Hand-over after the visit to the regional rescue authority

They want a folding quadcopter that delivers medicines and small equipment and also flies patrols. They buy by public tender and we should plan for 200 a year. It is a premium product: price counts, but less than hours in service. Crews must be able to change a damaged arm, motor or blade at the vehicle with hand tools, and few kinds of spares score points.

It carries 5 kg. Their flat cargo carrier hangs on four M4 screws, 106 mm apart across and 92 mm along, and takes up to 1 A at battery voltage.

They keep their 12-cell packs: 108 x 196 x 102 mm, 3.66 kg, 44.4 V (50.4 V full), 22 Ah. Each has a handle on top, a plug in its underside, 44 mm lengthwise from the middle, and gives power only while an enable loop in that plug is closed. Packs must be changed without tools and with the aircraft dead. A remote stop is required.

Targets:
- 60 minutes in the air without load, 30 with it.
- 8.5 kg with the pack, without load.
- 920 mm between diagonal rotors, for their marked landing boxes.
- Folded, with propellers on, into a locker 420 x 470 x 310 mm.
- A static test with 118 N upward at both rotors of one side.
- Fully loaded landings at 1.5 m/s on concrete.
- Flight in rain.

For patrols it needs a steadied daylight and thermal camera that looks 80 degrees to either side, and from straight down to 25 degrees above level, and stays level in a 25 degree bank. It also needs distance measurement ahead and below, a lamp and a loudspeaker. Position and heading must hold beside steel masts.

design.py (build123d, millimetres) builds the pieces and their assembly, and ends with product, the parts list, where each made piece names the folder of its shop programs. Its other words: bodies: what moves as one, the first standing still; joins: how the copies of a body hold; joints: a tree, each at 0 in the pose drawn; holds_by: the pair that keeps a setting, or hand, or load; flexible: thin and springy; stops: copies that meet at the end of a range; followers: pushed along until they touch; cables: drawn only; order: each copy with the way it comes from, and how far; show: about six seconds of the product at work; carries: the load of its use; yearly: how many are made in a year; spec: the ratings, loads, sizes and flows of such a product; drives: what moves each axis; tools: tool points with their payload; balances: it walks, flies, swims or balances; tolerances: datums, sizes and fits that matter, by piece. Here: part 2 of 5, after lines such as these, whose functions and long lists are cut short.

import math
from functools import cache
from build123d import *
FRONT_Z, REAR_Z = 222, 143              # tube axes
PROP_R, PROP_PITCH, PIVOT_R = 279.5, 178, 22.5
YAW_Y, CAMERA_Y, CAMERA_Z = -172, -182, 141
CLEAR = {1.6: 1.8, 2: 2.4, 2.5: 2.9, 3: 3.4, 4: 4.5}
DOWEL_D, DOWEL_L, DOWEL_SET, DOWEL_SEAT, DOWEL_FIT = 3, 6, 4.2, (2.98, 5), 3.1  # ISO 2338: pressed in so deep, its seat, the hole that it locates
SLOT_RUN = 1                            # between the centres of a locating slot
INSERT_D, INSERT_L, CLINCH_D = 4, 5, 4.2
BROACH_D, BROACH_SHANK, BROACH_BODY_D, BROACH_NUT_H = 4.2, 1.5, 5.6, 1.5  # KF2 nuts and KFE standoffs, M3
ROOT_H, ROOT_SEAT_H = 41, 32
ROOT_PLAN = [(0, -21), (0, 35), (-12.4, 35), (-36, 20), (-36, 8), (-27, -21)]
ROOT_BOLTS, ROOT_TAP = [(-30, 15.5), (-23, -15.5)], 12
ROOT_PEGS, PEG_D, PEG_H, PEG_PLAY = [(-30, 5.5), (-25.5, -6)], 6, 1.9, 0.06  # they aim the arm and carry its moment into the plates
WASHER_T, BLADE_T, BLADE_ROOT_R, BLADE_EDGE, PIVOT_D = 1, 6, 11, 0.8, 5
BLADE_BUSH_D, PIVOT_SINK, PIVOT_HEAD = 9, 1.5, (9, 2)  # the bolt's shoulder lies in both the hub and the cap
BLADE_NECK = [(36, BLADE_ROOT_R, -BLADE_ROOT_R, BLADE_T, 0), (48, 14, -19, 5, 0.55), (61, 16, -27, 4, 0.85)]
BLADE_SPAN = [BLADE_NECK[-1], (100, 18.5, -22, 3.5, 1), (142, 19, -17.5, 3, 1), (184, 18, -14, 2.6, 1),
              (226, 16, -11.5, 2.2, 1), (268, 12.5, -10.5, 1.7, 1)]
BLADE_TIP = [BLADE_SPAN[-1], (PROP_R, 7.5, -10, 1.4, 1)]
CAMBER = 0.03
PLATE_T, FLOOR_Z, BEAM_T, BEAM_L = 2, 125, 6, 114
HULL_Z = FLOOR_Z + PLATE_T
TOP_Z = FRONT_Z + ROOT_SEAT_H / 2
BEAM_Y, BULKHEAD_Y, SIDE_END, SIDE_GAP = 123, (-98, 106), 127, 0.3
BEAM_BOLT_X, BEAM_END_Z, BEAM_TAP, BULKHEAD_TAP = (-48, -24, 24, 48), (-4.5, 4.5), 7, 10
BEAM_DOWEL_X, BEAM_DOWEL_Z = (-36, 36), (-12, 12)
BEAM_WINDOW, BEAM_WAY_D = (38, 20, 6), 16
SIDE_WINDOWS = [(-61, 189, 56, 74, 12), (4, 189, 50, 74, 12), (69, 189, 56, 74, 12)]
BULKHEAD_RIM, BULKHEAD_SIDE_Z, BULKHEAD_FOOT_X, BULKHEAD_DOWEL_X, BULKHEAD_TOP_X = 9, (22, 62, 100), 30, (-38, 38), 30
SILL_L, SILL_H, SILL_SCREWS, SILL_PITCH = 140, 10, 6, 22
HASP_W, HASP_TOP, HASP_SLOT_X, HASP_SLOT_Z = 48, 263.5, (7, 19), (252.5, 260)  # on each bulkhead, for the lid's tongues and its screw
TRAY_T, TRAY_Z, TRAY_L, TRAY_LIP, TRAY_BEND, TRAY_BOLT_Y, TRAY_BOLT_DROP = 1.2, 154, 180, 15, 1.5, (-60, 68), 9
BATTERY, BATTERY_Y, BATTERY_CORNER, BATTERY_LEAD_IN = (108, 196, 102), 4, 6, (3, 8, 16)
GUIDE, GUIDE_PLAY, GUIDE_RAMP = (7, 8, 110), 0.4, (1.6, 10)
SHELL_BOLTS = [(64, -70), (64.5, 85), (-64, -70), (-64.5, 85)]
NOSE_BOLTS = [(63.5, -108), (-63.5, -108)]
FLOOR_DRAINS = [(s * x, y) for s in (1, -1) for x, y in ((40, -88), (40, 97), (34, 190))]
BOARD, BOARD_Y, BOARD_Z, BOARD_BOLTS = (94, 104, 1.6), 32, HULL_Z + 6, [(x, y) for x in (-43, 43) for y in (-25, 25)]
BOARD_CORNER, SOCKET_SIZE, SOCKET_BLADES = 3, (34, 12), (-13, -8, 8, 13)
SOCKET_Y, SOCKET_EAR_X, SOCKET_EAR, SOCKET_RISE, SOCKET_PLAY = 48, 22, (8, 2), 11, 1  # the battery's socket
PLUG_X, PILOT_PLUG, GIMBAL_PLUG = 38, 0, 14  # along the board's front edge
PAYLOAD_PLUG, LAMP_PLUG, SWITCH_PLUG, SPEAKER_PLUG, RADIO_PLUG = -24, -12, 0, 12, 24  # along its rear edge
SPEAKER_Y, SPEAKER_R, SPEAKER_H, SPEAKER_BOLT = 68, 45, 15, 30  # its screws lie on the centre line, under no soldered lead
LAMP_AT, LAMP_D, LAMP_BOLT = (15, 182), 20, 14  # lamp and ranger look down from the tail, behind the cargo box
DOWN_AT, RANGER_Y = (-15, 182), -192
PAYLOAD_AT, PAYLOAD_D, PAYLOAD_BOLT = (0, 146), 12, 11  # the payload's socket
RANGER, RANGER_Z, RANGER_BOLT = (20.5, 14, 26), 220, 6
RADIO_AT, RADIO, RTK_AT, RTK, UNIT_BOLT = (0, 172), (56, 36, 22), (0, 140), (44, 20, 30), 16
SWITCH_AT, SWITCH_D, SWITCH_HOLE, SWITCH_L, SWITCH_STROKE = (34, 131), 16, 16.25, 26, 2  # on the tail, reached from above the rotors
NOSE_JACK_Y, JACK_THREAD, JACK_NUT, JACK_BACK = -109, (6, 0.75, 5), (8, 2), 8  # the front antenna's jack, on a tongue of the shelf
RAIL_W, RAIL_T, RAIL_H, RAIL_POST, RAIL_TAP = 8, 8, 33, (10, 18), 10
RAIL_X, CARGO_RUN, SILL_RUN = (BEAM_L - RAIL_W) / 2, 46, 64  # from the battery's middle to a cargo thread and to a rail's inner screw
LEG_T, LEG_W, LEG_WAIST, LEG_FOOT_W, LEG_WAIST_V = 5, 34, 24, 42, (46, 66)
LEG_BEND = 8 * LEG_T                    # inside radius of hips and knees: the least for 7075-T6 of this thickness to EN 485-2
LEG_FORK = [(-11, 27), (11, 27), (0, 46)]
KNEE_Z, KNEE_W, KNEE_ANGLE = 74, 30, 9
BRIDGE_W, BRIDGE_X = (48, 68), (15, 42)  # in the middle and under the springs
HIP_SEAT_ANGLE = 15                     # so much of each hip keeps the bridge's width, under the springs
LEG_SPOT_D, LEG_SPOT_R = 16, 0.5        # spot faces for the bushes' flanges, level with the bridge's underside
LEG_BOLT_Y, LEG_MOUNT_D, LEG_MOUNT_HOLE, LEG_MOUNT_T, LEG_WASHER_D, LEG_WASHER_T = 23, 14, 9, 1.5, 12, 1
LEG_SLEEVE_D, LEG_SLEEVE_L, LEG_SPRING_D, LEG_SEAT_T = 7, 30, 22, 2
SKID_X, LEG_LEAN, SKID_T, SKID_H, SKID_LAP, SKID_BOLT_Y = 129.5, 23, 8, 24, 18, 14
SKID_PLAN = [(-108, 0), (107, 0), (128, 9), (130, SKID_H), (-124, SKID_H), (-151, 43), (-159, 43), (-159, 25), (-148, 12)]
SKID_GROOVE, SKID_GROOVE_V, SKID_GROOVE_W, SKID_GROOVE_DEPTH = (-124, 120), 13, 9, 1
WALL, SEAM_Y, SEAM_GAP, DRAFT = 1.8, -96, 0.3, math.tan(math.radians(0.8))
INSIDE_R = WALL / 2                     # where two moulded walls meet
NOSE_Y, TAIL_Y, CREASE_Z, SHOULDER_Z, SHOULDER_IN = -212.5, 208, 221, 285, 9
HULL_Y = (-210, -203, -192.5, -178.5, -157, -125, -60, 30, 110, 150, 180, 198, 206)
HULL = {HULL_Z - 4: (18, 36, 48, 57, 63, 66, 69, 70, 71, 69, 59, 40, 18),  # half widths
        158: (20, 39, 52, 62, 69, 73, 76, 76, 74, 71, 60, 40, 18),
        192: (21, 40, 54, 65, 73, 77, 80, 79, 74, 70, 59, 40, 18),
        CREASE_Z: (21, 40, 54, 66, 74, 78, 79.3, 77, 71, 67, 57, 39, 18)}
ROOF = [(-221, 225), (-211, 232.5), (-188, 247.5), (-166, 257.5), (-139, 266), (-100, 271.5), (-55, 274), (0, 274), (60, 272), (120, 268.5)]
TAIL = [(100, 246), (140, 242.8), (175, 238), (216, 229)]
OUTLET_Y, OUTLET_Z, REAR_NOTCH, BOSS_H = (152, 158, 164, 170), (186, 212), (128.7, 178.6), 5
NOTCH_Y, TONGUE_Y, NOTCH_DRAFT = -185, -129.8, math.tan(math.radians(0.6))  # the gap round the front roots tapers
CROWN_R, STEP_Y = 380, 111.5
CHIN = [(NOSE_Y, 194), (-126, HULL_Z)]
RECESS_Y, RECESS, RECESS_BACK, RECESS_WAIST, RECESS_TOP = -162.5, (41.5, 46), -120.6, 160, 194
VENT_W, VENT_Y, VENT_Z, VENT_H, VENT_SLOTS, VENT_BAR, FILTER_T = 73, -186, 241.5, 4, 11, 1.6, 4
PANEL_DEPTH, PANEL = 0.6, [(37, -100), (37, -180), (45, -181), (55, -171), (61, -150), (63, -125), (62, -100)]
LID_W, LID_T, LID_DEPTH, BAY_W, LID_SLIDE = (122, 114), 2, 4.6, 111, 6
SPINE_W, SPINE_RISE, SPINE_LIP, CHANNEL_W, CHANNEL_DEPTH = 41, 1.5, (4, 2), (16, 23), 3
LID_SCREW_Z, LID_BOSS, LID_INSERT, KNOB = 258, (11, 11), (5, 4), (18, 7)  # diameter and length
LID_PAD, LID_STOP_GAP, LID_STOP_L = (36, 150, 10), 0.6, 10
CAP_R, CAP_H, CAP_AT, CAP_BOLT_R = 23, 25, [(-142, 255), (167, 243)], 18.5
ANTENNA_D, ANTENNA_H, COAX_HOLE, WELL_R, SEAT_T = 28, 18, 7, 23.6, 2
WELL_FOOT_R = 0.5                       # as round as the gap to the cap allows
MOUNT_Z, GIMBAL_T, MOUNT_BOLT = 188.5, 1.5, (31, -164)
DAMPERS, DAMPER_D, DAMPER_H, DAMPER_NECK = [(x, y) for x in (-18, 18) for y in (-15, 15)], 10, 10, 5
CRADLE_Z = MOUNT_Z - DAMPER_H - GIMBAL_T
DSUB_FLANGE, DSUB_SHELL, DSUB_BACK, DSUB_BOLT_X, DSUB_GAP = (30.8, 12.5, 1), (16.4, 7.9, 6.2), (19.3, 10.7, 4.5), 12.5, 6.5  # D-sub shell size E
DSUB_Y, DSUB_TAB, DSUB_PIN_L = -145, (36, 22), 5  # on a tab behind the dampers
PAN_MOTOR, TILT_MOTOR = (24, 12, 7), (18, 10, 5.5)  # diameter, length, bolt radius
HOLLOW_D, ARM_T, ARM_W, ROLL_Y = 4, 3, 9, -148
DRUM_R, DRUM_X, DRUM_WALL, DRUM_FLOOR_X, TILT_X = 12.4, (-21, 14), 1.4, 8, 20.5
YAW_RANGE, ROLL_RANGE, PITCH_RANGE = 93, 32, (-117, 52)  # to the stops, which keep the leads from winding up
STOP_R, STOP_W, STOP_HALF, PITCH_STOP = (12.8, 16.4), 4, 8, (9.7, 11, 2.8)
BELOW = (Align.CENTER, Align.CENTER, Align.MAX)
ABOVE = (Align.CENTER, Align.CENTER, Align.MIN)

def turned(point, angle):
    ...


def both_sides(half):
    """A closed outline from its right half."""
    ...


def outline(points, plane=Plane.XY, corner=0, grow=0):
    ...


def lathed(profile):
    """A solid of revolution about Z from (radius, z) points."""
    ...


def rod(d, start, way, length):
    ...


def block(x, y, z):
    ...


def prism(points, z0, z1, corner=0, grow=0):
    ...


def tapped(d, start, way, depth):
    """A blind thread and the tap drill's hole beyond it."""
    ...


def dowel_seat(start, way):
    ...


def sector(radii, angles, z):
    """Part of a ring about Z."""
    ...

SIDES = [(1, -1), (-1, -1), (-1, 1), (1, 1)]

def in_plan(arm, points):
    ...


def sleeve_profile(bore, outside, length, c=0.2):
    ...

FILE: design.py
def curved_spring(bore, outside, t, gap):  # drawn 0.2 into what it presses on
    r, sag = outside / 2, gap + 0.2 - t
    with BuildPart() as part:
        with BuildSketch(Plane.XZ):
            with BuildLine():
                for z in (0, t):
                    ThreePointArc((-r, z + sag), (0, z), (r, z + sag))
                for x in (-r, r):
                    Line((x, sag), (x, sag + t))
            make_face()
        extrude(amount=r, both=True)
        add(ring(bore, outside - 0.1, -1, 2), mode=Mode.INTERSECT)
    return part.part


BLADE_BUSH = sleeve_profile(PIVOT_D + 0.02, BLADE_BUSH_D, BLADE_T, 0.6)


def make_blade_bush():  # the blade is moulded round it
    return lathed(BLADE_BUSH)


def camber_line(row, t):
    """The point at share t of the chord, from the leading edge."""
    r, lead, trail, _, twist = row
    y = lead + (trail - lead) * t
    return Vector(r - PIVOT_R, y, twist * (y * PROP_PITCH / (2 * math.pi * r) + 4 * CAMBER * (lead - trail) * t * (1 - t)))


def aerofoil(row):
    chord, shape = (0, 0.1, 0.3, 0.55, 0.8, 1), (0, 0.68, 1, 0.82, 0.42, 0)
    edge = BLADE_EDGE if row[4] else row[3]
    upper, lower = ([camber_line(row, t) + Vector(0, 0, side * (edge + (row[3] - edge) * k) / 2) for t, k in zip(chord, shape)] for side in (1, -1))
    return Face(Wire([Edge.make_spline(upper, parameters=chord), Edge.make_line(upper[-1], lower[-1]),
                      Edge.make_spline(lower[::-1], parameters=[1 - t for t in chord[::-1]]), Edge.make_line(lower[0], upper[0])]))


def make_blade_ccw():
    """22 x 7 inch, for a rotor that turns anticlockwise seen from above. The pivot is the origin; at full speed the eye bears 1.3 kN, or 50 MPa at its edge."""
    neck = BLADE_NECK[0][0] - PIVOT_R
    with BuildPart() as part:
        with BuildSketch():
            Circle(BLADE_ROOT_R)
            Rectangle(neck, 2 * BLADE_ROOT_R, align=(Align.MIN, Align.CENTER))
        extrude(amount=BLADE_T / 2, both=True)
        add(lathed([(0, -BLADE_T / 2), *((r, z - BLADE_T / 2) for r, z in BLADE_BUSH[1:-1]), (0, BLADE_T / 2)]), mode=Mode.SUBTRACT)
        loft([aerofoil(row) for row in BLADE_NECK], ruled=True)
        loft([aerofoil(row) for row in BLADE_SPAN])
        loft([aerofoil(row) for row in BLADE_TIP], ruled=True)
    return part.part


def make_blade_cw():
    return mirror(make_blade_ccw(), Plane.XZ)


# ================================================================ Frame

FRONT_BOLTS = in_plan(0, ROOT_BOLTS) + in_plan(1, ROOT_BOLTS)
REAR_BOLTS = in_plan(2, ROOT_BOLTS) + in_plan(3, ROOT_BOLTS)
FRONT_PEGS = in_plan(0, ROOT_PEGS) + in_plan(1, ROOT_PEGS)
REAR_PEGS = in_plan(2, ROOT_PEGS) + in_plan(3, ROOT_PEGS)
RAIL_RUNS = (SILL_RUN, BULKHEAD_Y[1] - BATTERY_Y)
RAIL_BOLTS = [(sx * RAIL_X, BATTERY_Y + sy * run) for sx, sy in SIDES for run in RAIL_RUNS]
FOOT_BOLTS = [(s * BULKHEAD_FOOT_X, y) for s in (1, -1) for y in BULKHEAD_Y]
LEG_BOLTS = [(s * RAIL_X, y) for s in (1, -1) for y in (LEG_BOLT_Y, -LEG_BOLT_Y)]
FOOT_DOWELS = [(x, y) for y in BULKHEAD_Y for x in BULKHEAD_DOWEL_X]
FRONT_DOWELS, REAR_DOWELS = ([(x, s * BEAM_Y) for x in BEAM_DOWEL_X] for s in (-1, 1))
SOCKET_BOLTS = [(s * SOCKET_EAR_X, SOCKET_Y) for s in (1, -1)]
BOARD_POSTS = [(x, BOARD_Y + y) for x, y in BOARD_BOLTS]
SPEAKER_BOLTS = [(0, SPEAKER_Y + s * SPEAKER_BOLT) for s in (1, -1)]
PAYLOAD_BOLTS = [(PAYLOAD_AT[0] + s * PAYLOAD_BOLT, PAYLOAD_AT[1]) for s in (1, -1)]
LAMP_BOLTS = [(LAMP_AT[0], LAMP_AT[1] + s * LAMP_BOLT) for s in (1, -1)]
DOWN_BOLTS = [(DOWN_AT[0], DOWN_AT[1] + s * 2 * RANGER_BOLT) for s in (1, -1)]
RANGER_BOLTS = [(s * RANGER_BOLT, RANGER_Y) for s in (1, -1)]
MOUNT_BOLTS, DSUB_BOLTS = ([(s * x, y) for s in (1, -1)] for x, y in (MOUNT_BOLT, (DSUB_BOLT_X, DSUB_Y)))
UNIT_BOLTS = [(x + s * UNIT_BOLT, y) for x, y in (RADIO_AT, RTK_AT) for s in (1, -1)]
FRONT_BEAM_BOLTS, REAR_BEAM_BOLTS = ([(x, s * BEAM_Y) for x in BEAM_BOLT_X] for s in (-1, 1))
TOP_BOLTS = [(s * BULKHEAD_TOP_X, BULKHEAD_Y[0]) for s in (1, -1)]
SILL_BOLTS = [(BATTERY_Y + (k - (SILL_SCREWS - 1) / 2) * SILL_PITCH, HULL_Z + SILL_H / 2) for k in range(SILL_SCREWS)]
SIDE_BOLTS = [*((y, HULL_Z + z) for y in BULKHEAD_Y for z in BULKHEAD_SIDE_Z), *((s * BEAM_Y, z + dz) for s, z in ((-1, FRONT_Z), (1, REAR_Z)) for dz in BEAM_END_Z), *SILL_BOLTS]
SIDE_DOWELS = [(s * BEAM_Y, z + dz) for s, z in ((1, REAR_Z), (-1, FRONT_Z)) for dz in BEAM_DOWEL_Z]
TRAY_BOLTS = [(y, TRAY_Z - TRAY_BOLT_DROP) for y in TRAY_BOLT_Y]
SPEAKER_LEAD = (SPEAKER_PLUG, SPEAKER_Y + 27)
FLOOR_PLAN = both_sides([(0, -118), (34, -118), (40, -122), (66, -122), (69, -60), (70, 30), (71, 110), (72, 134), (64, 169), (60.5, 178), (40, 197), (18, 205), (0, 205)])
DECK_PLAN = both_sides([(0, 118), (56, 118), (56, 129), (71, 129), (72, 136), (64, 169), (61, 177.5), (55, 178), (30, 194), (0, 194)])
SHELF_PLAN = both_sides([(0, -202), (16, -202), (55.5, -177), (69, -134), (66, -129), (56, -129), (56, -114), (7, -114), (7, NOSE_JACK_Y + 6), (0, NOSE_JACK_Y + 6)])
TOP_PLAN = both_sides([(0, -174), (40, -174), (44, -177), (55.5, -177), (69, -134), (59, -118), (59, -95), (HASP_W / 2 + 0.5, -95), (HASP_W / 2 + 0.5, -113), (0, -113)])


def holes(d, places):
    return [(*p, d) for p in places]


def slots(d, places, angle=0):
    return [(*p, d, angle) for p in places]


def peg_slots(pegs):
    """Each lies along the line through its root's two pegs, so that its flanks still take the arm's moment."""
    return [slot for a, b in zip(pegs[::2], pegs[1::2]) for slot in slots(PEG_D, (a, b), math.degrees(math.atan2(b[1] - a[1], b[0] - a[0])))]


# Between any two pieces one round hole at most sets the place; every other dowel or peg stands in a slot. All are cut on the mill.
FLOOR_HOLES = (holes(CLEAR[4], REAR_BOLTS) + holes(CLEAR[3], RAIL_BOLTS + FOOT_BOLTS + REAR_BEAM_BOLTS + SHELL_BOLTS + NOSE_BOLTS + SPEAKER_BOLTS + FLOOR_DRAINS)
               + holes(BROACH_D, BOARD_POSTS + SOCKET_BOLTS) + holes(CLEAR[2], LAMP_BOLTS + DOWN_BOLTS + PAYLOAD_BOLTS) + holes(8, [SPEAKER_LEAD])
               + holes(LEG_SLEEVE_D + 0.5, LEG_BOLTS) + holes(PEG_D, REAR_PEGS[::2]) + holes(DOWEL_FIT, REAR_DOWELS[:1]))
FLOOR_SLOTS = peg_slots(REAR_PEGS)[1::2] + slots(DOWEL_FIT, REAR_DOWELS[1:] + FOOT_DOWELS)
DECK_HOLES = holes(CLEAR[4], REAR_BOLTS) + holes(CLEAR[3], REAR_BEAM_BOLTS + UNIT_BOLTS) + holes(DOWEL_FIT, REAR_DOWELS[:1])
DECK_SLOTS = peg_slots(REAR_PEGS) + slots(DOWEL_FIT, REAR_DOWELS[1:])
FRONT_HOLES = holes(CLEAR[4], FRONT_BOLTS) + holes(CLEAR[3], FRONT_BEAM_BOLTS) + holes(DOWEL_FIT, FRONT_DOWELS[:1])
SHELF_HOLES = (FRONT_HOLES + holes(PEG_D, FRONT_PEGS[::2]) + holes(BROACH_D, MOUNT_BOLTS) + holes(CLEAR[2], RANGER_BOLTS) + holes(CLEAR[3], DSUB_BOLTS)
               + holes(JACK_THREAD[0] + 0.2, [(0, NOSE_JACK_Y)]))
SHELF_SLOTS = peg_slots(FRONT_PEGS)[1::2] + slots(DOWEL_FIT, FRONT_DOWELS[1:])
TOP_HOLES = FRONT_HOLES + holes(CLEAR[3], TOP_BOLTS)
TOP_SLOTS = peg_slots(FRONT_PEGS) + slots(DOWEL_FIT, FRONT_DOWELS[1:])
SIDE_HOLES = holes(CLEAR[3], SIDE_BOLTS + TRAY_BOLTS) + holes(DOWEL_FIT, SIDE_DOWELS[:1])
SIDE_SLOTS = slots(DOWEL_FIT, SIDE_DOWELS[1:], 90)


def plate(plan, drilled, slotted, windows):
    """A frame plate. Windows are (x, y, width, height, corner radius)."""
    with BuildPart() as part:
        with BuildSketch() as sketch:
            Polygon(*plan, align=None)
            fillet([v for v in sketch.vertices() if abs(v.X) > 0.1], 2)
            for x, y, w, h, r in windows:
                with Locations((x, y)):
                    Circle(r, mode=Mode.SUBTRACT) if w == h == 2 * r else RectangleRounded(w, h, r, mode=Mode.SUBTRACT)
            for x, y, d in drilled:
                with Locations((x, y)):
                    Circle(d / 2, mode=Mode.SUBTRACT)
            for x, y, d, angle in slotted:
                with Locations((x, y)):
                    SlotCenterToCenter(SLOT_RUN, d, rotation=angle, mode=Mode.SUBTRACT)
        extrude(amount=PLATE_T, dir=(0, 0, 1))
    return part.part


def make_floor_plate():
    round_windows = [(*centre, d + 0.4, d + 0.4, (d + 0.4) / 2) for centre, d in ((LAMP_AT, LAMP_D), (PAYLOAD_AT, PAYLOAD_D))]
    return plate(FLOOR_PLAN, FLOOR_HOLES, FLOOR_SLOTS, [*round_windows, (*DOWN_AT, RANGER[0] + 0.5, RANGER[1] + 0.5, 2.5)])


def make_rear_deck():
    return plate(DECK_PLAN, DECK_HOLES, DECK_SLOTS, [(s * 38, 150, 14, 22, 5) for s in (1, -1)])


def make_front_shelf():
    return plate(SHELF_PLAN, SHELF_HOLES, SHELF_SLOTS, [(0, -168, 36, 20, 8), (0, DSUB_Y, DSUB_BACK[0] + 0.5, DSUB_BACK[1] + 0.5, 2)])


def make_top_plate():
    return plate(TOP_PLAN, TOP_HOLES, TOP_SLOTS, [])


def side_sheet(drilled, slotted):
    foot, head = HULL_Z + SIDE_GAP, TOP_Z - SIDE_GAP
    return plate([(-112, foot), (SIDE_END + 1, foot), (SIDE_END + 1, 165), (112, head), (-SIDE_END - 1, head), (-SIDE_END - 1, 150)], drilled, slotted, SIDE_WINDOWS)


def make_side_plate():
    """Carries the bending between the front and the rear arms, which dowels bring in; its cut edges stand clear of the level plates. Lies flat here: x is the aircraft's y, and y its height."""
    return side_sheet(SIDE_HOLES, SIDE_SLOTS)


BULKHEAD_H = TOP_Z - HULL_Z
BULKHEAD_TAPS = [*(((s * x, 0), (0, 1)) for s in (1, -1) for x in (BULKHEAD_FOOT_X, RAIL_X)), *(((s * BULKHEAD_TOP_X, BULKHEAD_H), (0, -1)) for s in (1, -1)),
                 *(((s * BEAM_L / 2, z), (-s, 0)) for s in (1, -1) for z in BULKHEAD_SIDE_Z)]
BULKHEAD_SEATS, HASP_TAP = [((x, 0), (0, 1)) for x in BULKHEAD_DOWEL_X], (0, LID_SCREW_Z - HULL_Z)
BEAM_SEATS = [*(((x, s * ROOT_SEAT_H / 2), (0, -s)) for s in (1, -1) for x in BEAM_DOWEL_X), *(((s * BEAM_L / 2, z), (-s, 0)) for s in (1, -1) for z in BEAM_DOWEL_Z)]
BEAM_TAPS = [*(((x, s * ROOT_SEAT_H / 2), (0, -s)) for s in (1, -1) for x in BEAM_BOLT_X), *(((s * BEAM_L / 2, z), (-s, 0)) for s in (1, -1) for z in BEAM_END_Z)]


def make_bulkhead():
    """Its hasp ties the lid, and with it the battery, to the frame. Its edge holes are tapped through into the window, except the outer ones in the foot."""
    (x0, x1), (z0, z1) = HASP_SLOT_X, (z - HULL_Z for z in HASP_SLOT_Z)
    with BuildPart() as part:
        with BuildSketch():
            Rectangle(BEAM_L, BULKHEAD_H, align=(Align.CENTER, Align.MIN))
            RectangleRounded(HASP_W, HASP_TOP - HULL_Z, 2, align=(Align.CENTER, Align.MIN))
            with Locations((0, BULKHEAD_H / 2 - 0.5)):
                RectangleRounded(BEAM_L - 2 * BULKHEAD_RIM, BULKHEAD_H - 2 * BULKHEAD_RIM + 3, 4, mode=Mode.SUBTRACT)
            with Locations((0, BULKHEAD_H + 4)):
                SlotOverall(2 * x1, 10, mode=Mode.SUBTRACT)
            with Locations(*((s * (x0 + x1) / 2, (z0 + z1) / 2) for s in (1, -1))):
                RectangleRounded(x1 - x0, z1 - z0, 1, mode=Mode.SUBTRACT)
            with Locations(HASP_TAP):
                Circle(2, mode=Mode.SUBTRACT)
        extrude(amount=BEAM_T)
        for at, way in BULKHEAD_TAPS:
            add(tapped(3, (*at, BEAM_T / 2), (*way, 0), BULKHEAD_TAP), mode=Mode.SUBTRACT)
        add([dowel_seat((*at, BEAM_T / 2), (*way, 0)) for at, way in BULKHEAD_SEATS], mode=Mode.SUBTRACT)
    return part.part


def make_cross_beam():
    with BuildPart() as part:
        with BuildSketch():
            Rectangle(BEAM_L, ROOT_SEAT_H)
            RectangleRounded(*BEAM_WINDOW, mode=Mode.SUBTRACT)
            with GridLocations(2 * PLUG_X, 0, 2, 1):
                Circle(BEAM_WAY_D / 2, mode=Mode.SUBTRACT)
        extrude(amount=BEAM_T)
        for at, way in BEAM_TAPS:
            add(tapped(3, (*at, BEAM_T / 2), (*way, 0), BEAM_TAP), mode=Mode.SUBTRACT)
        add([dowel_seat((*at, BEAM_T / 2), (*way, 0)) for at, way in BEAM_SEATS], mode=Mode.SUBTRACT)
    return part.part


TRAY_WINDOWS = [(0, SOCKET_Y, *(side + 2 * SOCKET_PLAY for side in SOCKET_SIZE), 1)]

def make_battery_tray():
    """A channel whose top face is z = 0. It roofs the electrics; its one window lies under the battery."""
    with BuildPart() as part:
        with BuildSketch(Plane.XZ.offset(-BATTERY_Y)) as section:
            Rectangle(BEAM_L, TRAY_LIP, align=(Align.CENTER, Align.MAX))
            fillet(section.vertices().group_by(Axis.Y)[-1], TRAY_BEND + TRAY_T)
            with Locations((0, -TRAY_T - TRAY_LIP)):
                RectangleRounded(BEAM_L - 2 * TRAY_T, 2 * TRAY_LIP, TRAY_BEND, mode=Mode.SUBTRACT)
        extrude(amount=TRAY_L / 2, both=True)
        with BuildSketch():
            for x, y, w, h, r in TRAY_WINDOWS:
                with Locations((x, y)):
                    RectangleRounded(w, h, r)
        extrude(amount=-TRAY_T, mode=Mode.SUBTRACT)
        add([rod(CLINCH_D, (-BEAM_L, y, -TRAY_BOLT_DROP), (1, 0, 0), 2 * BEAM_L) for y in TRAY_BOLT_Y], mode=Mode.SUBTRACT)
    return part.part


BAY_L = BULKHEAD_Y[1] - BULKHEAD_Y[0] - BEAM_T


def make_battery_guide():
    """Stands on the floor and is bonded into a corner of the bay, which is its Z axis, so that the plug carries no load. It has a ramp at each end and fits any corner."""
    (w, d, h), (flare, ramp) = GUIDE, GUIDE_RAMP
    x, y = (BEAM_L - BATTERY[0]) / 2 + BATTERY_CORNER, (BAY_L - BATTERY[1]) / 2 + BATTERY_CORNER
    with BuildPart() as part:
        Box(w, d, h, align=(Align.MIN, Align.MIN, Align.CENTER))
        for z, shift in ((-h / 2, flare), (ramp - h / 2, 0), (h / 2 - ramp, 0), (h / 2, flare)):
            with BuildSketch(Plane.XY.offset(z)):
                with Locations((x - shift + w, y + d)):
                    r = BATTERY_CORNER + GUIDE_PLAY
                    RectangleRounded(2 * (w + r), 2 * (d + r), r)
        loft(ruled=True, mode=Mode.SUBTRACT)
    return part.part


SILL_TAPS = [*((4, s * LEG_BOLT_Y) for s in (1, -1)), *((3, BATTERY_Y + s * SILL_RUN) for s in (1, -1))]


def make_sill():
    """Lies on the floor along a side plate, and leads the push and pull of the leg and the cargo straight into it. It fits either side."""
    with BuildPart() as part:
        with Locations((0, BATTERY_Y)):
            Box(RAIL_W, SILL_L, SILL_H, align=ABOVE)
        add([rod(d, (0, y, 0), (0, 0, 1), SILL_H) for d, y in SILL_TAPS], mode=Mode.SUBTRACT)
        add([rod(3, (-RAIL_W / 2, y, z - HULL_Z), (1, 0, 0), RAIL_W) for y, z in SILL_BOLTS], mode=Mode.SUBTRACT)
    return part.part


def make_belly_rail():
    """One of four, bolted through the floor into a sill and a bulkhead. Its post takes the cargo box, below the leg, its screws and the loudspeaker.
    Lies flat here: x runs from the battery's middle, and y is the height from the floor's underside."""
    inner, end, (foot, root) = CARGO_RUN - RAIL_POST[0] / 2, RAIL_RUNS[1] + 6, RAIL_POST
    with BuildPart() as part:
        extrude(outline([(end, 0), (inner, 0), (inner, -RAIL_H), (inner + foot, -RAIL_H), (inner + root, -RAIL_T), (end, -RAIL_T)], corner=1.5), RAIL_W, dir=(0, 0, 1))
        add([rod(CLEAR[3], (run, 0, RAIL_W / 2), (0, -1, 0), RAIL_T) for run in RAIL_RUNS], mode=Mode.SUBTRACT)
        add(tapped(4, (CARGO_RUN, -RAIL_H, RAIL_W / 2), (0, 1, 0), RAIL_TAP), mode=Mode.SUBTRACT)
    return part.part


# ================================================================ Landing gear
# The bow slides on four sleeves against cellular polyurethane springs, which give the stroke and damp it where the skids grip and the bow can't spread.
# 13.5 kg at 1.5 m/s: on ice 0.92 kN a side over 18 mm, and 320 MPa in the bow, which yields at 2.2 m/s; on concrete 1.6 kN a side over 12 mm, with the springs squeezed 60%.
# On one skid the far side is pulled with 0.6 kN, which two M4 screws lead into the sill.

LEAN, SPLAY, HIP_ANGLE = math.radians(LEG_LEAN), math.radians(LEG_LEAN + KNEE_ANGLE), 90 - LEG_LEAN - KNEE_ANGLE
SKID_PLANE = Plane((SKID_X, 0, SKID_T * math.sin(LEAN)), x_dir=(0, 1, 0), z_dir=(math.cos(LEAN), 0, math.sin(LEAN)))  # on the right skid's outer face
RAIL_Z, SLEEVE_Z = FLOOR_Z - RAIL_H, HULL_Z - LEG_SLEEVE_L
LEG_Z, LEG_DEPTH, LEG_FOOT_V = SLEEVE_Z + LEG_MOUNT_T + LEG_T, SKID_T / 2, SKID_H - SKID_LAP
SKID_BOLTS = [(s * SKID_BOLT_Y, SKID_GROOVE_V) for s in (1, -1)]
# The leg's outer face: up the shin to the knee, up the thigh to the hip, and level from there
SHIN_PLANE = SKID_PLANE.offset(-LEG_DEPTH)
KNEE_V, HIP_V = (KNEE_Z - SHIN_PLANE.origin.Z) / math.cos(LEAN), (LEG_Z - KNEE_Z) / math.cos(SPLAY)
THIGH_PLANE = Plane(SHIN_PLANE.from_local_coords((0, KNEE_V)), x_dir=(0, 1, 0), z_dir=(math.cos(SPLAY), 0, math.sin(SPLAY)))
KNEE_REACH, HIP_REACH = ((LEG_BEND + LEG_T) * math.tan(math.radians(angle) / 2) for angle in (KNEE_ANGLE, HIP_ANGLE))
SHIN_V, THIGH_V, HIP_X = KNEE_V - KNEE_REACH, (KNEE_REACH, HIP_V - HIP_REACH), THIGH_PLANE.from_local_coords((0, HIP_V)).X - HIP_REACH


def leg_shin():
    """Waisted, then forked for a wide foot."""
    half = [(LEG_FOOT_W / 2, LEG_FOOT_V), (LEG_FOOT_W / 2, SKID_H + 2), *((LEG_WAIST / 2, v) for v in LEG_WAIST_V), (KNEE_W / 2, SHIN_V)]
    with BuildSketch() as shin:
        Polygon(*both_sides(half), align=None)
        fillet(shin.vertices().filter_by_position(Axis.Y, 0, SHIN_V - 1), 3.5)
        add(outline(LEG_FORK, corner=3), mode=Mode.SUBTRACT)
    return shin.sketch


def leg_bridge():  # the level part between the hips, widest under the springs
    quarter = [(BRIDGE_X[0], BRIDGE_W[0] / 2), (BRIDGE_X[1], BRIDGE_W[1] / 2), (HIP_X, BRIDGE_W[1] / 2)]
    with BuildSketch() as bridge:
        Polygon(*both_sides([*((x, -y) for x, y in quarter), *reversed(quarter)]), align=None)
        fillet(bridge.vertices().filter_by_position(Axis.X, 1 - HIP_X, HIP_X - 1), 20)
    return bridge.sketch


def make_leg():
    """Both legs are one bow, so its whole length springs and no screw is prised."""
    hip, knee = Axis((HIP_X, 0, LEG_Z - LEG_T - LEG_BEND), (0, 1, 0)), Axis(SHIN_PLANE.from_local_coords((0, SHIN_V, -LEG_T - LEG_BEND)), (0, -1, 0))
    with BuildPart() as side:
        extrude(SHIN_PLANE * leg_shin(), LEG_T, dir=-SHIN_PLANE.z_dir)
        with BuildSketch(Plane(SHIN_PLANE.from_local_coords((0, SHIN_V, -LEG_T / 2)), x_dir=(0, 1, 0), z_dir=SHIN_PLANE.y_dir)):
            Rectangle(KNEE_W, LEG_T)
        revolve(axis=knee, revolution_arc=KNEE_ANGLE)
        extrude(outline(both_sides([(KNEE_W / 2, THIGH_V[0]), (LEG_W / 2, THIGH_V[1])]), THIGH_PLANE), LEG_T, dir=-THIGH_PLANE.z_dir)
        across = Plane((HIP_X, 0, LEG_Z - LEG_T / 2), x_dir=(0, 1, 0), z_dir=(1, 0, 0))
        with BuildSketch(across):
            Rectangle(BRIDGE_W[1], LEG_T)
        revolve(axis=hip, revolution_arc=HIP_SEAT_ANGLE)
        loft([(across * Face.make_rect(BRIDGE_W[1] + (LEG_W - BRIDGE_W[1]) * k / 8, LEG_T)).rotate(hip, HIP_SEAT_ANGLE + (HIP_ANGLE - HIP_SEAT_ANGLE) * k / 8) for k in range(9)])
        add([rod(CLEAR[4], SHIN_PLANE.from_local_coords(bolt), -SHIN_PLANE.z_dir, LEG_T) for bolt in SKID_BOLTS], mode=Mode.SUBTRACT)
    with BuildPart() as spot:
        Cylinder(LEG_SPOT_D / 2, LEG_T, align=(Align.CENTER, Align.CENTER, Align.MAX))
        fillet(spot.edges().sort_by(Axis.Z)[-1], LEG_SPOT_R)
    with BuildPart() as part:
        extrude(Plane.XY.offset(LEG_Z) * leg_bridge(), LEG_T, dir=(0, 0, -1))
        add(pair(side.part))
        add([Pos(*bolt, LEG_Z - LEG_T) * spot.part for bolt in LEG_BOLTS], mode=Mode.SUBTRACT)
        add([rod(LEG_MOUNT_HOLE, (*bolt, LEG_Z), (0, 0, -1), LEG_T) for bolt in LEG_BOLTS], mode=Mode.SUBTRACT)
    return part.part


def make_leg_mount():  # pressed into the leg from below, it slides on the sleeve and its flange is the rebound stop
    bore, hole, flange = LEG_SLEEVE_D / 2 + 0.05, LEG_MOUNT_HOLE / 2 + 0.04, LEG_MOUNT_D / 2
    return lathed([(bore, -LEG_MOUNT_T), (flange, -LEG_MOUNT_T), (flange, 0), (hole, 0), (hole, LEG_T), (bore, LEG_T)])


def make_leg_spring():  # 22 long when free, 19.5 as fitted, so it holds the leg on its stop at rest and its foot follows the hip; drawn 0.3 into its seat
    return ring(LEG_SLEEVE_D, LEG_SPRING_D, 0, FLOOR_Z - LEG_SEAT_T - LEG_Z + 0.3)


def make_right_skid():
    """Its outer face is z = 0; the leg's foot lies in a pocket in the inner face."""
    with BuildPart() as part:
        extrude(outline(SKID_PLAN, corner=2), SKID_T, dir=(0, 0, -1))
        with BuildSketch():
            with Locations((sum(SKID_GROOVE) / 2, SKID_GROOVE_V)):
                SlotOverall(SKID_GROOVE[1] - SKID_GROOVE[0], SKID_GROOVE_W)
        extrude(amount=-SKID_GROOVE_DEPTH, mode=Mode.SUBTRACT)
        with BuildSketch(Plane.XY.offset(-LEG_DEPTH)):
            with Locations((0, SKID_H)):
                RectangleRounded(LEG_FOOT_W + 0.4, 2 * SKID_LAP + 0.4, 3.2)
        extrude(amount=-SKID_T, mode=Mode.SUBTRACT)
        with Locations(*SKID_BOLTS):
            Hole(CLEAR[4] / 2)
    return part.part


def make_left_skid():
    return mirror(make_right_skid(), Plane.YZ)


# ================================================================ Shell

def hull_section(z, widths, inset):
    half = [Vector(x, y, z) for x, y in [(0, NOSE_Y), *zip(widths, HULL_Y), (0, TAIL_Y)]]
    ways = [Vector(1, 0, 0), *((b - p).normalized() + (p - a).normalized() for a, p, b in zip(half, half[1:], half[2:])), Vector(-1, 0, 0)]
    guide = [Vector(x, y) for x, y in [(0, NOSE_Y), *zip(HULL[CREASE_Z], HULL_Y), (0, TAIL_Y)]]
    run = [sum((b - a).length for a, b in zip(guide[:k], guide[1:])) for k in range(len(guide))]
    side = Edge.make_spline([p + Vector(0, 0, inset).cross(w.normalized()) for p, w in zip(half, ways)], [ways[0], ways[-1]], parameters=run, scale=False)
    return Wire([side, side.mirror(Plane.YZ)])


@cache
def flanks(inset):
    """The barrel-sided body up to the crease, and the shoulder that leans in above it."""
    lower = Solid.make_loft([hull_section(z, widths, inset) for z, widths in HULL.items()])
    return lower.fuse(Solid.make_loft([hull_section(CREASE_Z, HULL[CREASE_Z], inset), hull_section(SHOULDER_Z, HULL[CREASE_Z], inset + SHOULDER_IN)], True))


@cache
def under(drop, tail=False):
    """All that lies under the crowned roof, lowered by drop."""
    ridge, half = Edge.make_spline([(0, y, z - drop) for y, z in (TAIL if tail else ROOF)]), 95
    fall = CROWN_R - math.sqrt(CROWN_R ** 2 - half ** 2)
    sections = []
    for p in (ridge @ (k / 16) for k in range(17)):
        a, b, c, d = p + (-half, 0, -fall), p + (half, 0, -fall), Vector(half, p.Y, 100 - drop), Vector(-half, p.Y, 100 - drop)
        sections.append(Wire([Edge.make_three_point_arc(a, p, b), Edge.make_line(b, c), Edge.make_line(c, d), Edge.make_line(d, a)]))
    return Solid.make_loft(sections)


@cache
def ridge_z(y, tail=False):
    return Edge.make_spline([(0, *p) for p in (TAIL if tail else ROOF)]).intersect(Plane.XZ.offset(-y)).vertex().Z


def roof_z(x, y, tail=False):
    return ridge_z(y, tail) - CROWN_R + math.sqrt(CROWN_R ** 2 - x ** 2)


def on_tail(x, y):
    """The plane that touches the tail's roof there."""
    here, right, aft = (Vector(a, b, roof_z(a, b, True)) for a, b in ((x, y), (x + 0.1, y), (x, y + 0.1)))
    return Plane(here, x_dir=right - here, z_dir=(right - here).cross(aft - here))


def chin(inset):
    (y0, z0), (y1, z1) = CHIN
    run = Vector(0, y1 - y0, z1 - z0).normalized()
    return Solid.make_box(300, 300, 150, Plane(Vector(-150, y0, z0) - run * 100 + Vector(1, 0, 0).cross(run) * (inset - 150), x_dir=(1, 0, 0), z_dir=Vector(1, 0, 0).cross(run)))


def flared(plane, u, v, length, slope=DRAFT):
    """A block that starts on the plane and widens along its normal, as a mould's draft asks."""
    return Solid.make_loft([Wire.make_polygon([plane.from_local_coords((a, b, d)) for a, b in ((u[0] - g, v[0] - g), (u[1] + g, v[0] - g), (u[1] + g, v[1] + g), (u[0] - g, v[1] + g))])
                            for d, g in ((0, 0), (length, length * slope))], True)


def coned(d, start, height, slope=DRAFT):
    return Solid.make_cone(d / 2, d / 2 + height * slope, height, Plane(start))


def pair(shape):
    return [shape, shape.mirror(Plane.YZ)]


@cache
def recess(grow):
    """The gimbal's room: an ellipse with a flat back that narrows upward."""
    with BuildPart() as part:
        for z in (HULL_Z - 10, RECESS_TOP + grow):
            wider = grow + (RECESS_WAIST - z) * DRAFT
            with BuildSketch(Plane.XY.offset(z)):
                with Locations((0, RECESS_Y)):
                    Ellipse(RECESS[0] + wider, RECESS[1] + wider)
                split(bisect_by=Plane.XZ.offset(-RECESS_BACK - wider))
        loft(ruled=True)
    return part.part


CAP_BOLTS = [(s * CAP_BOLT_R, 0) for s in (1, -1)]
NOTCH_Z = (FRONT_Z - ROOT_H / 2 - SEAM_GAP, FRONT_Z + ROOT_H / 2 + SEAM_GAP)
SHELF_TOP = FRONT_Z - ROOT_SEAT_H / 2
SWITCH_PLANE = on_tail(*SWITCH_AT)


def cap_holes(y, z):
    return [rod(d, (x, y, z - 3), (0, 0, 1), 4) for x, d in ((0, COAX_HOLE), *((x, CLEAR[2]) for x, _ in CAP_BOLTS))]


def insert_holes(bolts):
    return [rod(INSERT_D, (*bolt, HULL_Z - 1), (0, 0, 1), INSERT_L + 2) for bolt in bolts]


def notch_band(less=0):
    return flared(Plane((0, NOTCH_Y, 0), x_dir=(-1, 0, 0), z_dir=(0, 1, 0)), (-100, 100), (NOTCH_Z[0] + less, NOTCH_Z[1] - less), 100, NOTCH_DRAFT)


def root_notch():
    """Open to the rear, so that the nose slides on round the arm root."""
    corner, inner = in_plan(0, [(2, ROOT_PLAN[0][1] - SEAM_GAP), (ROOT_PLAN[-1][0], ROOT_PLAN[0][1] - SEAM_GAP)])
    return prism([inner, corner, (100, corner[1]), (100, -90), (inner[0], -90)], 190, 250) & notch_band()


def vent_room(grow):
    return flared(Plane.XZ.offset(-VENT_Y - grow), (-VENT_W / 2 - grow, VENT_W / 2 + grow), (VENT_Z - grow, 270), 32, 2 * DRAFT)


def nose_body(inset):
    return (flanks(inset) & under(1.1 * inset)) - chin(inset)


def nose_room():
    """The hollow of the nose, rounded along the roof, along the chin and round the antenna's well."""
    y, z = CAP_AT[0]
    with BuildPart() as room:
        add(nose_body(WALL) & block((-90, 90), (NOSE_Y - 5, SEAM_Y + 5), (HULL_Z - 3, 290)))
        fillet([e for e in room.edges() if e.center().Y < SEAM_Y and (HULL_Z < e.center().Z < RECESS_TOP or e.center().Z > VENT_Z)], INSIDE_R)
        add(coned(2 * (WELL_R + WALL), (0, y, z - SEAT_T), 25), mode=Mode.SUBTRACT)
        fillet(room.edges(Select.LAST).sort_by(SortBy.LENGTH)[-1], INSIDE_R)
    return room.part


def make_nose():
    """Slides on from the front and carries the vent and the front antenna."""
    (y, z), (bx, by), step = CAP_AT[0], NOSE_BOLTS[0], VENT_W / VENT_SLOTS
    ledges = pair(flared(Plane.XZ.offset(-by - INSERT_D), (bx - INSERT_D, 90), (110, HULL_Z + BOSS_H), 40))
    with BuildPart() as part:
        add(nose_body(0) & block((-90, 90), (NOSE_Y - 5, SEAM_Y - SEAM_GAP), (HULL_Z, 290)))
        add(nose_room().cut(vent_room(WALL), *ledges), mode=Mode.SUBTRACT)
        add(recess(0), mode=Mode.SUBTRACT)
        add(pair(prism(PANEL, 230, 280, corner=3) - under(PANEL_DEPTH)), mode=Mode.SUBTRACT)
        add(vent_room(0), mode=Mode.SUBTRACT)
        for x in (step * (k - VENT_SLOTS // 2) for k in range(VENT_SLOTS)):
            top = roof_z(x, VENT_Y) - 1.3
            add(block((x - (step - VENT_BAR) / 2, x + (step - VENT_BAR) / 2), (VENT_Y - 1, VENT_Y + WALL + 0.1), (max(top - VENT_H, VENT_Z + 0.2), top)), mode=Mode.SUBTRACT)
        with BuildSketch(Plane.XZ.offset(-NOSE_Y - 7)):
            with Locations((0, RANGER_Z)):
                RectangleRounded(RANGER[0] + 0.5, RANGER[1] + 0.5, 2.7)
        extrude(amount=10, mode=Mode.SUBTRACT)
        add(pair(root_notch()), mode=Mode.SUBTRACT)
        add(coned(2 * WELL_R, (0, y, z), 30), mode=Mode.SUBTRACT)
        fillet(part.edges(Select.LAST).sort_by(Axis.Z)[0], WELL_FOOT_R)
        add([*cap_holes(y, z), *insert_holes(NOSE_BOLTS)], mode=Mode.SUBTRACT)
    return part.part


def make_vent_filter():  # open-cell foam behind the vent, against driven rain
    half, y = VENT_W / 2 + 1, VENT_Y + WALL
    middle, side = (roof_z(x, y) - 1.1 * WALL - VENT_Z for x in (0, half))
    with BuildPart() as part:
        with BuildSketch():
            with BuildLine():
                Polyline((-half, side), (-half, -1.5), (half, -1.5), (half, side))
                ThreePointArc((half, side), (0, middle), (-half, side))
            make_face()
        extrude(amount=FILTER_T, dir=(0, 0, 1))
    return part.part


def make_gimbal_well():  # a moulding of its own, so that the nose leaves its core
    """Bonded behind the opening in the chin. The gimbal's screws pass through its two posts, and its plug through the window behind them."""
    shelf, mount = SHELF_TOP - PLATE_T, MOUNT_Z + GIMBAL_T
    outside, room = (recess(grow).fillet(INSIDE_R + grow, recess(grow).edges().group_by(Axis.Z)[-1]) for grow in (WALL, 0))
    with BuildPart() as part:
        add((outside & block((-60, 60), (NOSE_Y - 5, -110), (HULL_Z, 220))) - chin(WALL) - room)
        for bolt in MOUNT_BOLTS:
            add([coned(7.3, (*bolt, RECESS_TOP + 1), shelf - RECESS_TOP - 1, -DRAFT), coned(7, (*bolt, mount), RECESS_TOP + 1 - mount)])
            fillet(part.edges(Select.LAST).filter_by(GeomType.CIRCLE).filter_by_position(Axis.Z, RECESS_TOP - 0.1, RECESS_TOP + WALL + 0.1), INSIDE_R)
        add([rod(CLEAR[3], (*bolt, MOUNT_Z), (0, 0, 1), 20) for bolt in MOUNT_BOLTS], mode=Mode.SUBTRACT)
        with BuildSketch(Plane.XY.offset(RECESS_TOP - 1)):
            with Locations((0, DSUB_Y)):
                RectangleRounded(DSUB_FLANGE[0] + 1.5, DSUB_FLANGE[1] + 1.5, 2)
        extrude(amount=WALL + 2, mode=Mode.SUBTRACT)
    return part.part


def lid_plan(gap):
    return [(s * (w / 2 + gap), y) for s, w, y in ((1, LID_W[0], SEAM_Y - 10), (1, LID_W[1], STEP_Y + 8), (-1, LID_W[1], STEP_Y + 8), (-1, LID_W[0], SEAM_Y - 10))]


def lid_room():
    """The rebate that the lid lies in, the battery's opening, and the notch for the lid's boss."""
    notch = LID_BOSS[0] / 2 + 0.5
    return [prism(lid_plan(SEAM_GAP), 255, 300) - under(LID_T + 0.1), block((-BAY_W / 2, BAY_W / 2), (SEAM_Y - 10, STEP_Y + 8), (250, 300)) - under(LID_DEPTH + 0.2),
            block((-notch, notch), (STEP_Y - 5, STEP_Y + 3), (LID_SCREW_Z - notch, 300))]


def shell_body(inset):
    """The right half of the body: high over the battery, then a step down to the tail and its antenna plinth."""
    y, z = CAP_AT[1]
    high = under(inset) & flared(Plane.YZ.offset(-1), (-140, STEP_Y - inset), (110, 290), 91, -DRAFT)
    tail = under(inset, True) & block((-1, 90), (STEP_Y - 8, 214), (110, 290))
    plinth = coned(2 * (CAP_R + 1 - inset), (0, y, z - 15), 15, -DRAFT)
    if inset:
        plinth &= flared(Plane.YZ.offset(-1), (130, 200), (200, z - SEAT_T * inset / WALL + (CAP_BOLT_R + 1) * DRAFT), 30, -DRAFT)
    return flanks(inset) & high.fuse(tail, plinth)


def shell_room():
    """The hollow of the right half, below the lid's ledge: rounded along the ledge, down the step and round the tail."""
    ledge = block((-2, 90), (-150, STEP_Y + 1), (250, 290)) - under(LID_T + WALL)
    with BuildPart() as room:
        add(shell_body(WALL) - ledge)
        fillet([e for e in room.edges() if e.center().X > CAP_R and e.center().Y > TONGUE_Y and e.center().Z > CREASE_Z + 1], INSIDE_R)
    return room.part


@cache
def shell_moulding():
    """A tongue closes the nose's notch; the opening for the rear arm is open below."""
    bosses = [flared(Plane.YZ.offset(x - INSERT_D), (y - INSERT_D, y + INSERT_D), (110, HULL_Z + BOSS_H), 20) for x, y in SHELL_BOLTS[:2]]
    reach = block((0, 90), (SEAM_Y, 214), (HULL_Z, 290)).fuse(block((65, 90), (TONGUE_Y, SEAM_Y + 1), (190, 250)) & notch_band(SEAM_GAP))
    with BuildPart() as part:
        add(shell_body(0) & reach)
        add(shell_room().cut(*bosses), mode=Mode.SUBTRACT)
        for room in lid_room():
            add(room, mode=Mode.SUBTRACT)
        add(block((40, 90), REAR_NOTCH, (120, REAR_Z + ROOT_H / 2 + SEAM_GAP)), mode=Mode.SUBTRACT)
        add([*cap_holes(*CAP_AT[1]), *insert_holes(SHELL_BOLTS[:2])], mode=Mode.SUBTRACT)
        add([block((40, 90), (y, y + 3), OUTLET_Z) for y in OUTLET_Y], mode=Mode.SUBTRACT)  # air outlet
    return part.part


def make_right_shell():  # the halves are bonded along the tail and lowered over the frame together
    with BuildPart() as part:
        add(shell_moulding())
        add(rod(SWITCH_HOLE, SWITCH_PLANE.origin + SWITCH_PLANE.z_dir, -SWITCH_PLANE.z_dir, WALL + 2), mode=Mode.SUBTRACT)
    return part.part


def make_left_shell():
    return mirror(shell_moulding(), Plane.YZ)


LID_PAD_Z = TRAY_Z + BATTERY[2] + 0.7 * LID_PAD[2]
SKIRT_Y, HASP_FACES = STEP_Y + 0.2 + LID_T, [y + BEAM_T / 2 for y in BULKHEAD_Y]
KNOB_Y = HASP_FACES[1] + LID_BOSS[1]


def make_battery_lid():
    """The battery's latch: two tongues slide into the front hasp, a captive screw draws its boss onto the rear one, and four stops stand just over the pack.
    It won't shut over a pack that isn't home."""
    ends, spine_x = (SEAM_Y + SEAM_GAP, STEP_Y), (-SPINE_W / 2 - 1, SPINE_W / 2 + 1)
    front, tip, stop, catch = HASP_FACES[0] + 0.3, HASP_FACES[0] - LID_SLIDE + 1, TRAY_Z + BATTERY[2] + LID_STOP_GAP, HASP_SLOT_Z[1] - 0.15
    stations = [ends[0] - 1 + k * (SKIRT_Y - ends[0] + 2) / 5 for k in range(6)]

    def run(section):
        return Solid.make_loft([Wire.make_polygon([(x, y, z) for x, z in section(y, k / 5)]) for k, y in enumerate(stations)])

    def channel(y, t):
        inner, outer = SPINE_W / 2, SPINE_W / 2 + CHANNEL_W[0] + (CHANNEL_W[1] - CHANNEL_W[0]) * t
        floor = roof_z(inner + 5, y) - CHANNEL_DEPTH * (0.4 + 0.6 * t)
        return [(inner, roof_z(inner, y) + 4), (inner + 1.5, floor), (outer - 7, floor - 0.4), (outer + 3, roof_z(outer, y) + 0.8), (outer + 3, roof_z(inner, y) + 4)]

    def spine(y, t):
        top = roof_z(0, y) + 0.2 + SPINE_RISE * t
        return [(spine_x[0], top - 4.5), (spine_x[1], top - 4.5), (spine_x[1], top), (spine_x[0], top)]

    plan, bay = prism(lid_plan(0), 240, 290) & block((-70, 70), ends, (240, 290)), BAY_W / 2 - SEAM_GAP
    below = [*pair(block((19, 48), ends, (250, 290))), block((-bay, bay), (STEP_Y - 2.5, STEP_Y), (250, 290)), block((-19, 19), (STEP_Y, SKIRT_Y), (250, 290))]
    with BuildPart() as part:
        add((plan & under(0)) - under(LID_T))
        add((below[0].fuse(*below[1:]) & under(1)) - under(LID_DEPTH))
        add((run(spine) & block((-70, 70), (ends[0], SKIRT_Y), (240, 290))) - under(1))
        add(block((-19, 19), (SKIRT_Y - LID_T, SKIRT_Y), (LID_SCREW_Z - 9, 290)) & under(1))
        add(rod(LID_BOSS[0], (0, KNOB_Y, LID_SCREW_Z), (0, -1, 0), LID_BOSS[1]))
        crest = roof_z(0, SKIRT_Y) + SPINE_RISE
        with BuildSketch(Plane.YZ) as lip:  # the thumb's ridge at the spine's end
            with Locations((SKIRT_Y - SPINE_LIP[0] / 2, crest + SPINE_LIP[1])):
                Rectangle(SPINE_LIP[0], SPINE_LIP[1] + 1.5, align=(Align.CENTER, Align.MAX))
            fillet(lip.vertices().group_by(Axis.Y)[-1], 1)
        extrude(amount=SPINE_W / 2 - 0.5, both=True)
        add(pair(run(channel)), mode=Mode.SUBTRACT)
        for x in (-14, 0, 14):  # ribs that press the foam on the battery
            add(block((x - 1, x + 1), (BATTERY_Y - LID_PAD[1] / 2, BATTERY_Y + LID_PAD[1] / 2), (LID_PAD_Z, 290)) & under(1))
        add(block((-LID_PAD[0] / 2, LID_PAD[0] / 2), (BATTERY_Y - LID_PAD[1] / 2, BATTERY_Y + LID_PAD[1] / 2), (LID_PAD_Z, LID_PAD_Z + 1.2)))
        for s in (1, -1):  # stops and tongues
            x = sorted((s * (HASP_SLOT_X[0] + 1.2), s * (HASP_SLOT_X[1] - 1.2)))
            add([block(x, (y, y + LID_STOP_L), (stop, 290)) & under(1) for y in (front, BULKHEAD_Y[1] - BEAM_T / 2 - LID_SLIDE - LID_STOP_L - 0.5)])
            with BuildSketch(Plane.YZ.offset(x[0])):
                Polygon((tip, stop), (front, stop), (front, catch), (front - 1, catch), (tip, catch - 0.8), align=None)
            extrude(amount=x[1] - x[0])
        add([rod(d, (0, KNOB_Y, LID_SCREW_Z), (0, -1, 0), length) for d, length in (LID_INSERT, (CLEAR[4], LID_BOSS[1]))], mode=Mode.SUBTRACT)
    return part.part


def make_lid_pad():  # open-cell foam, 4 kPa when squeezed 30%: it only stops the pack rattling
    with BuildPart() as part:
        with BuildSketch():
            RectangleRounded(*LID_PAD[:2], 3)
        extrude(amount=LID_PAD[2])
    return part.part


def make_antenna_cap():
    with BuildPart() as part:
        Cone(CAP_R + 0.4, CAP_R - 0.2, CAP_H, align=ABOVE)
        fillet(part.edges().group_by(Axis.Z)[-1], 1.8)
        Cylinder(CAP_R - WALL, CAP_H - WALL, align=ABOVE, mode=Mode.SUBTRACT)
        with Locations(*CAP_BOLTS):
            Cylinder(3.2, CAP_H - 1, align=ABOVE)
            Cylinder(0.9, 7, align=ABOVE, mode=Mode.SUBTRACT)
        with Locations((0, -CAP_R, CAP_H)):  # heading mark
            Box(0.8, 14, 0.8, mode=Mode.SUBTRACT)
            Box(0.8, 1.2, 10, mode=Mode.SUBTRACT)
    return part.part


# ================================================================ Gimbal

def make_gimbal_mount():
    with BuildPart() as part:
        with BuildSketch():
            RectangleRounded(48, 42, 7)
            with Locations((0, MOUNT_BOLT[1] - YAW_Y)):
                SlotCenterToCenter(2 * MOUNT_BOLT[0], 10)
            with Locations((0, DSUB_Y - YAW_Y)):
                RectangleRounded(*DSUB_TAB, 4)
                SlotOverall(DSUB_SHELL[0], DSUB_BACK[1], mode=Mode.SUBTRACT)
            Circle(9, mode=Mode.SUBTRACT)
            with Locations(*DAMPERS):
                Circle(DAMPER_NECK / 2, mode=Mode.SUBTRACT)
            with Locations(*((x, y - YAW_Y) for x, y in MOUNT_BOLTS + DSUB_BOLTS)):
                Circle(CLEAR[3] / 2, mode=Mode.SUBTRACT)
        extrude(amount=GIMBAL_T)
    return part.part


YAW_STOP_R = sum(STOP_R) / 2
YAW_STOPS = [turned((0, YAW_STOP_R), s * (YAW_RANGE + math.degrees(math.asin((STOP_W / 2 + 1) / YAW_STOP_R)))) for s in (1, -1)]  # two M2 screws
PITCH_PLANE = Plane((0, 0, 0), x_dir=(0, 0, -1), z_dir=(-1, 0, 0))


def make_gimbal_cradle():
    with BuildPart() as part:
        with BuildSketch():
            Circle(YAW_STOP_R + 3)
            for x, y in DAMPERS[:2]:
                SlotCenterToCenter(2 * math.hypot(x, y), 11, rotation=math.degrees(math.atan2(y, x)))
            Circle(HOLLOW_D, mode=Mode.SUBTRACT)  # wide of the leads
            with Locations(*DAMPERS):
                Circle(DAMPER_NECK / 2, mode=Mode.SUBTRACT)
            with GridLocations(2 * PAN_MOTOR[2], 0, 2, 1):
                Circle(CLEAR[2] / 2, mode=Mode.SUBTRACT)
            with Locations(*YAW_STOPS):
                Circle(1, mode=Mode.SUBTRACT)
        extrude(amount=GIMBAL_T)
    return part.part


def make_damper():
    neck, t, r = DAMPER_NECK / 2, GIMBAL_T, DAMPER_D / 2
    half = [(1.2, -t - 1.5), (neck + 0.3, -t - 1.5), (neck + 1, -t), (neck, -t), (neck, 0), (r - 1.2, 0), (r - 1.5, 1.5), (r, DAMPER_H / 2 - 1.5)]
    return lathed([*half, *((x, DAMPER_H - z) for x, z in reversed(half))])


def motor_half(size, rotor):
    """Half of a hollow-shaft gimbal motor, standing on its mounting face."""
    d, length, bolt_r = size
    with BuildPart() as part:
        Cylinder(d / 2, length / 2 - 0.15, align=ABOVE)
        chamfer(part.edges().group_by(Axis.Z)[0], 0.6)
        if rotor:
            Cylinder(3, length / 2 + 3, align=ABOVE)
        else:
            with Locations((0, 0, length / 2 - 3)):
                Cylinder(3.02, 4, align=ABOVE, mode=Mode.SUBTRACT)
        Hole(HOLLOW_D / 2)
        add([rod(2, (s * bolt_r, 0, 0), (0, 0, 1), 4) for s in (1, -1)], mode=Mode.SUBTRACT)
    return part.part


YAW_ARM_Z = CRADLE_Z - PAN_MOTOR[1]
ROLL_ARM_Y = ROLL_Y - PAN_MOTOR[1]
TILT_FACE_X = DRUM_FLOOR_X + TILT_MOTOR[1]


def make_yaw_arm():
    """Its origin is on the yaw axis, at the rotor's face."""
    back, down, bolt = ROLL_Y - YAW_Y, CAMERA_Z - YAW_ARM_Z, PAN_MOTOR[2]
    with BuildPart() as part:
        Cylinder(10, ARM_T, align=BELOW)
        add(rod(20, (0, back, down), (0, 1, 0), ARM_T))
        with BuildSketch(Plane.YZ) as side:
            Polygon((0, 0), (0, -ARM_T), (back, -ARM_T - 3), (back, down), (back + ARM_T, down), (back + ARM_T + 2, 0), align=None)
            fillet(side.vertices().filter_by_position(Axis.X, back - 1, back + 9).filter_by_position(Axis.Y, -9, 1), 5)
        extrude(amount=ARM_W / 2, both=True)
        add(block((-STOP_W / 2, STOP_W / 2), STOP_R, (-1, PAN_MOTOR[1] - 1.5)))  # the yaw stop's finger and the roll stop's two ears
        for s in (1, -1):
            ear = sector((9, STOP_R[1]), sorted(s * (ROLL_RANGE + k * STOP_HALF) for k in (1, 3)), (0, ARM_T))
            add(Plane((0, back, down), x_dir=(1, 0, 0), z_dir=(0, 1, 0)) * ear)
        add([rod(d, (x, 0, 0), (0, 0, -1), 8) for x, d in ((0, HOLLOW_D), (bolt, CLEAR[2]), (-bolt, CLEAR[2]))], mode=Mode.SUBTRACT)
        add([rod(4.4, (x, 0, -ARM_T / 2), (0, 0, -1), 3) for x in (bolt, -bolt)], mode=Mode.SUBTRACT)
        add([rod(d, (x, back, down), (0, 1, 0), 8) for x, d in ((0, HOLLOW_D), (bolt, CLEAR[2]), (-bolt, CLEAR[2]))], mode=Mode.SUBTRACT)
    return part.part

def make_roll_arm():
    """Its origin is the middle of the camera; its cup holds the pitch motor."""
    back, cup = ROLL_ARM_Y - CAMERA_Y, DRUM_X[1] + 0.6
    with BuildPart() as part:
        add(rod(2 * DRUM_R, (cup, 0, 0), (1, 0, 0), TILT_X - cup))
        add(rod(20, (0, back, 0), (0, -1, 0), ARM_T))
        with BuildSketch() as plan:
            Polygon((0, back), (0, back - ARM_T), (TILT_X - 4, back - ARM_T), (TILT_X - 4, 0), (TILT_X, 0), (TILT_X, back), align=None)
            fillet(plan.vertices().filter_by_position(Axis.X, 10, 30).filter_by_position(Axis.Y, 10, 30), 4)
        extrude(amount=ARM_W / 2, both=True)
        add(rod(TILT_MOTOR[0] + 1, (cup, 0, 0), (1, 0, 0), TILT_FACE_X - cup), mode=Mode.SUBTRACT)
        add(Plane((0, back, 0), x_dir=(1, 0, 0), z_dir=(0, 1, 0)) * sector(STOP_R, (-STOP_HALF, STOP_HALF), (-1, PAN_MOTOR[1] + ARM_T)))  # the roll stop's finger
        add(PITCH_PLANE * sector((8, PITCH_STOP[1] + 0.3), (PITCH_RANGE[0] - STOP_HALF, PITCH_RANGE[1] + STOP_HALF), (-DRUM_X[1] - PITCH_STOP[2] - 0.4, -DRUM_X[1])), mode=Mode.SUBTRACT)
        add([block((12, 22), (back - ARM_T - 7, back - ARM_T - 0.4), (-1.8, 1.8)), block((TILT_X - 1.6, 22), (0, back - ARM_T - 1), (-1.8, 1.8))], mode=Mode.SUBTRACT)  # cable way
        add([rod(d, (0, back, z), (0, -1, 0), ARM_T) for z, d in ((0, HOLLOW_D), (PAN_MOTOR[2], CLEAR[2]), (-PAN_MOTOR[2], CLEAR[2]))], mode=Mode.SUBTRACT)
        add([rod(d, (cup, 0, z), (1, 0, 0), 10) for z, d in ((0, HOLLOW_D), (TILT_MOTOR[2], CLEAR[2]), (-TILT_MOTOR[2], CLEAR[2]))], mode=Mode.SUBTRACT)
        add([rod(4.4, (TILT_X - 1, 0, s * TILT_MOTOR[2]), (1, 0, 0), 2) for s in (1, -1)], mode=Mode.SUBTRACT)
    return part.part


DRUM_BORE = 2 * (DRUM_R - DRUM_WALL)
DRUM_START = DRUM_X[0] + 1.2
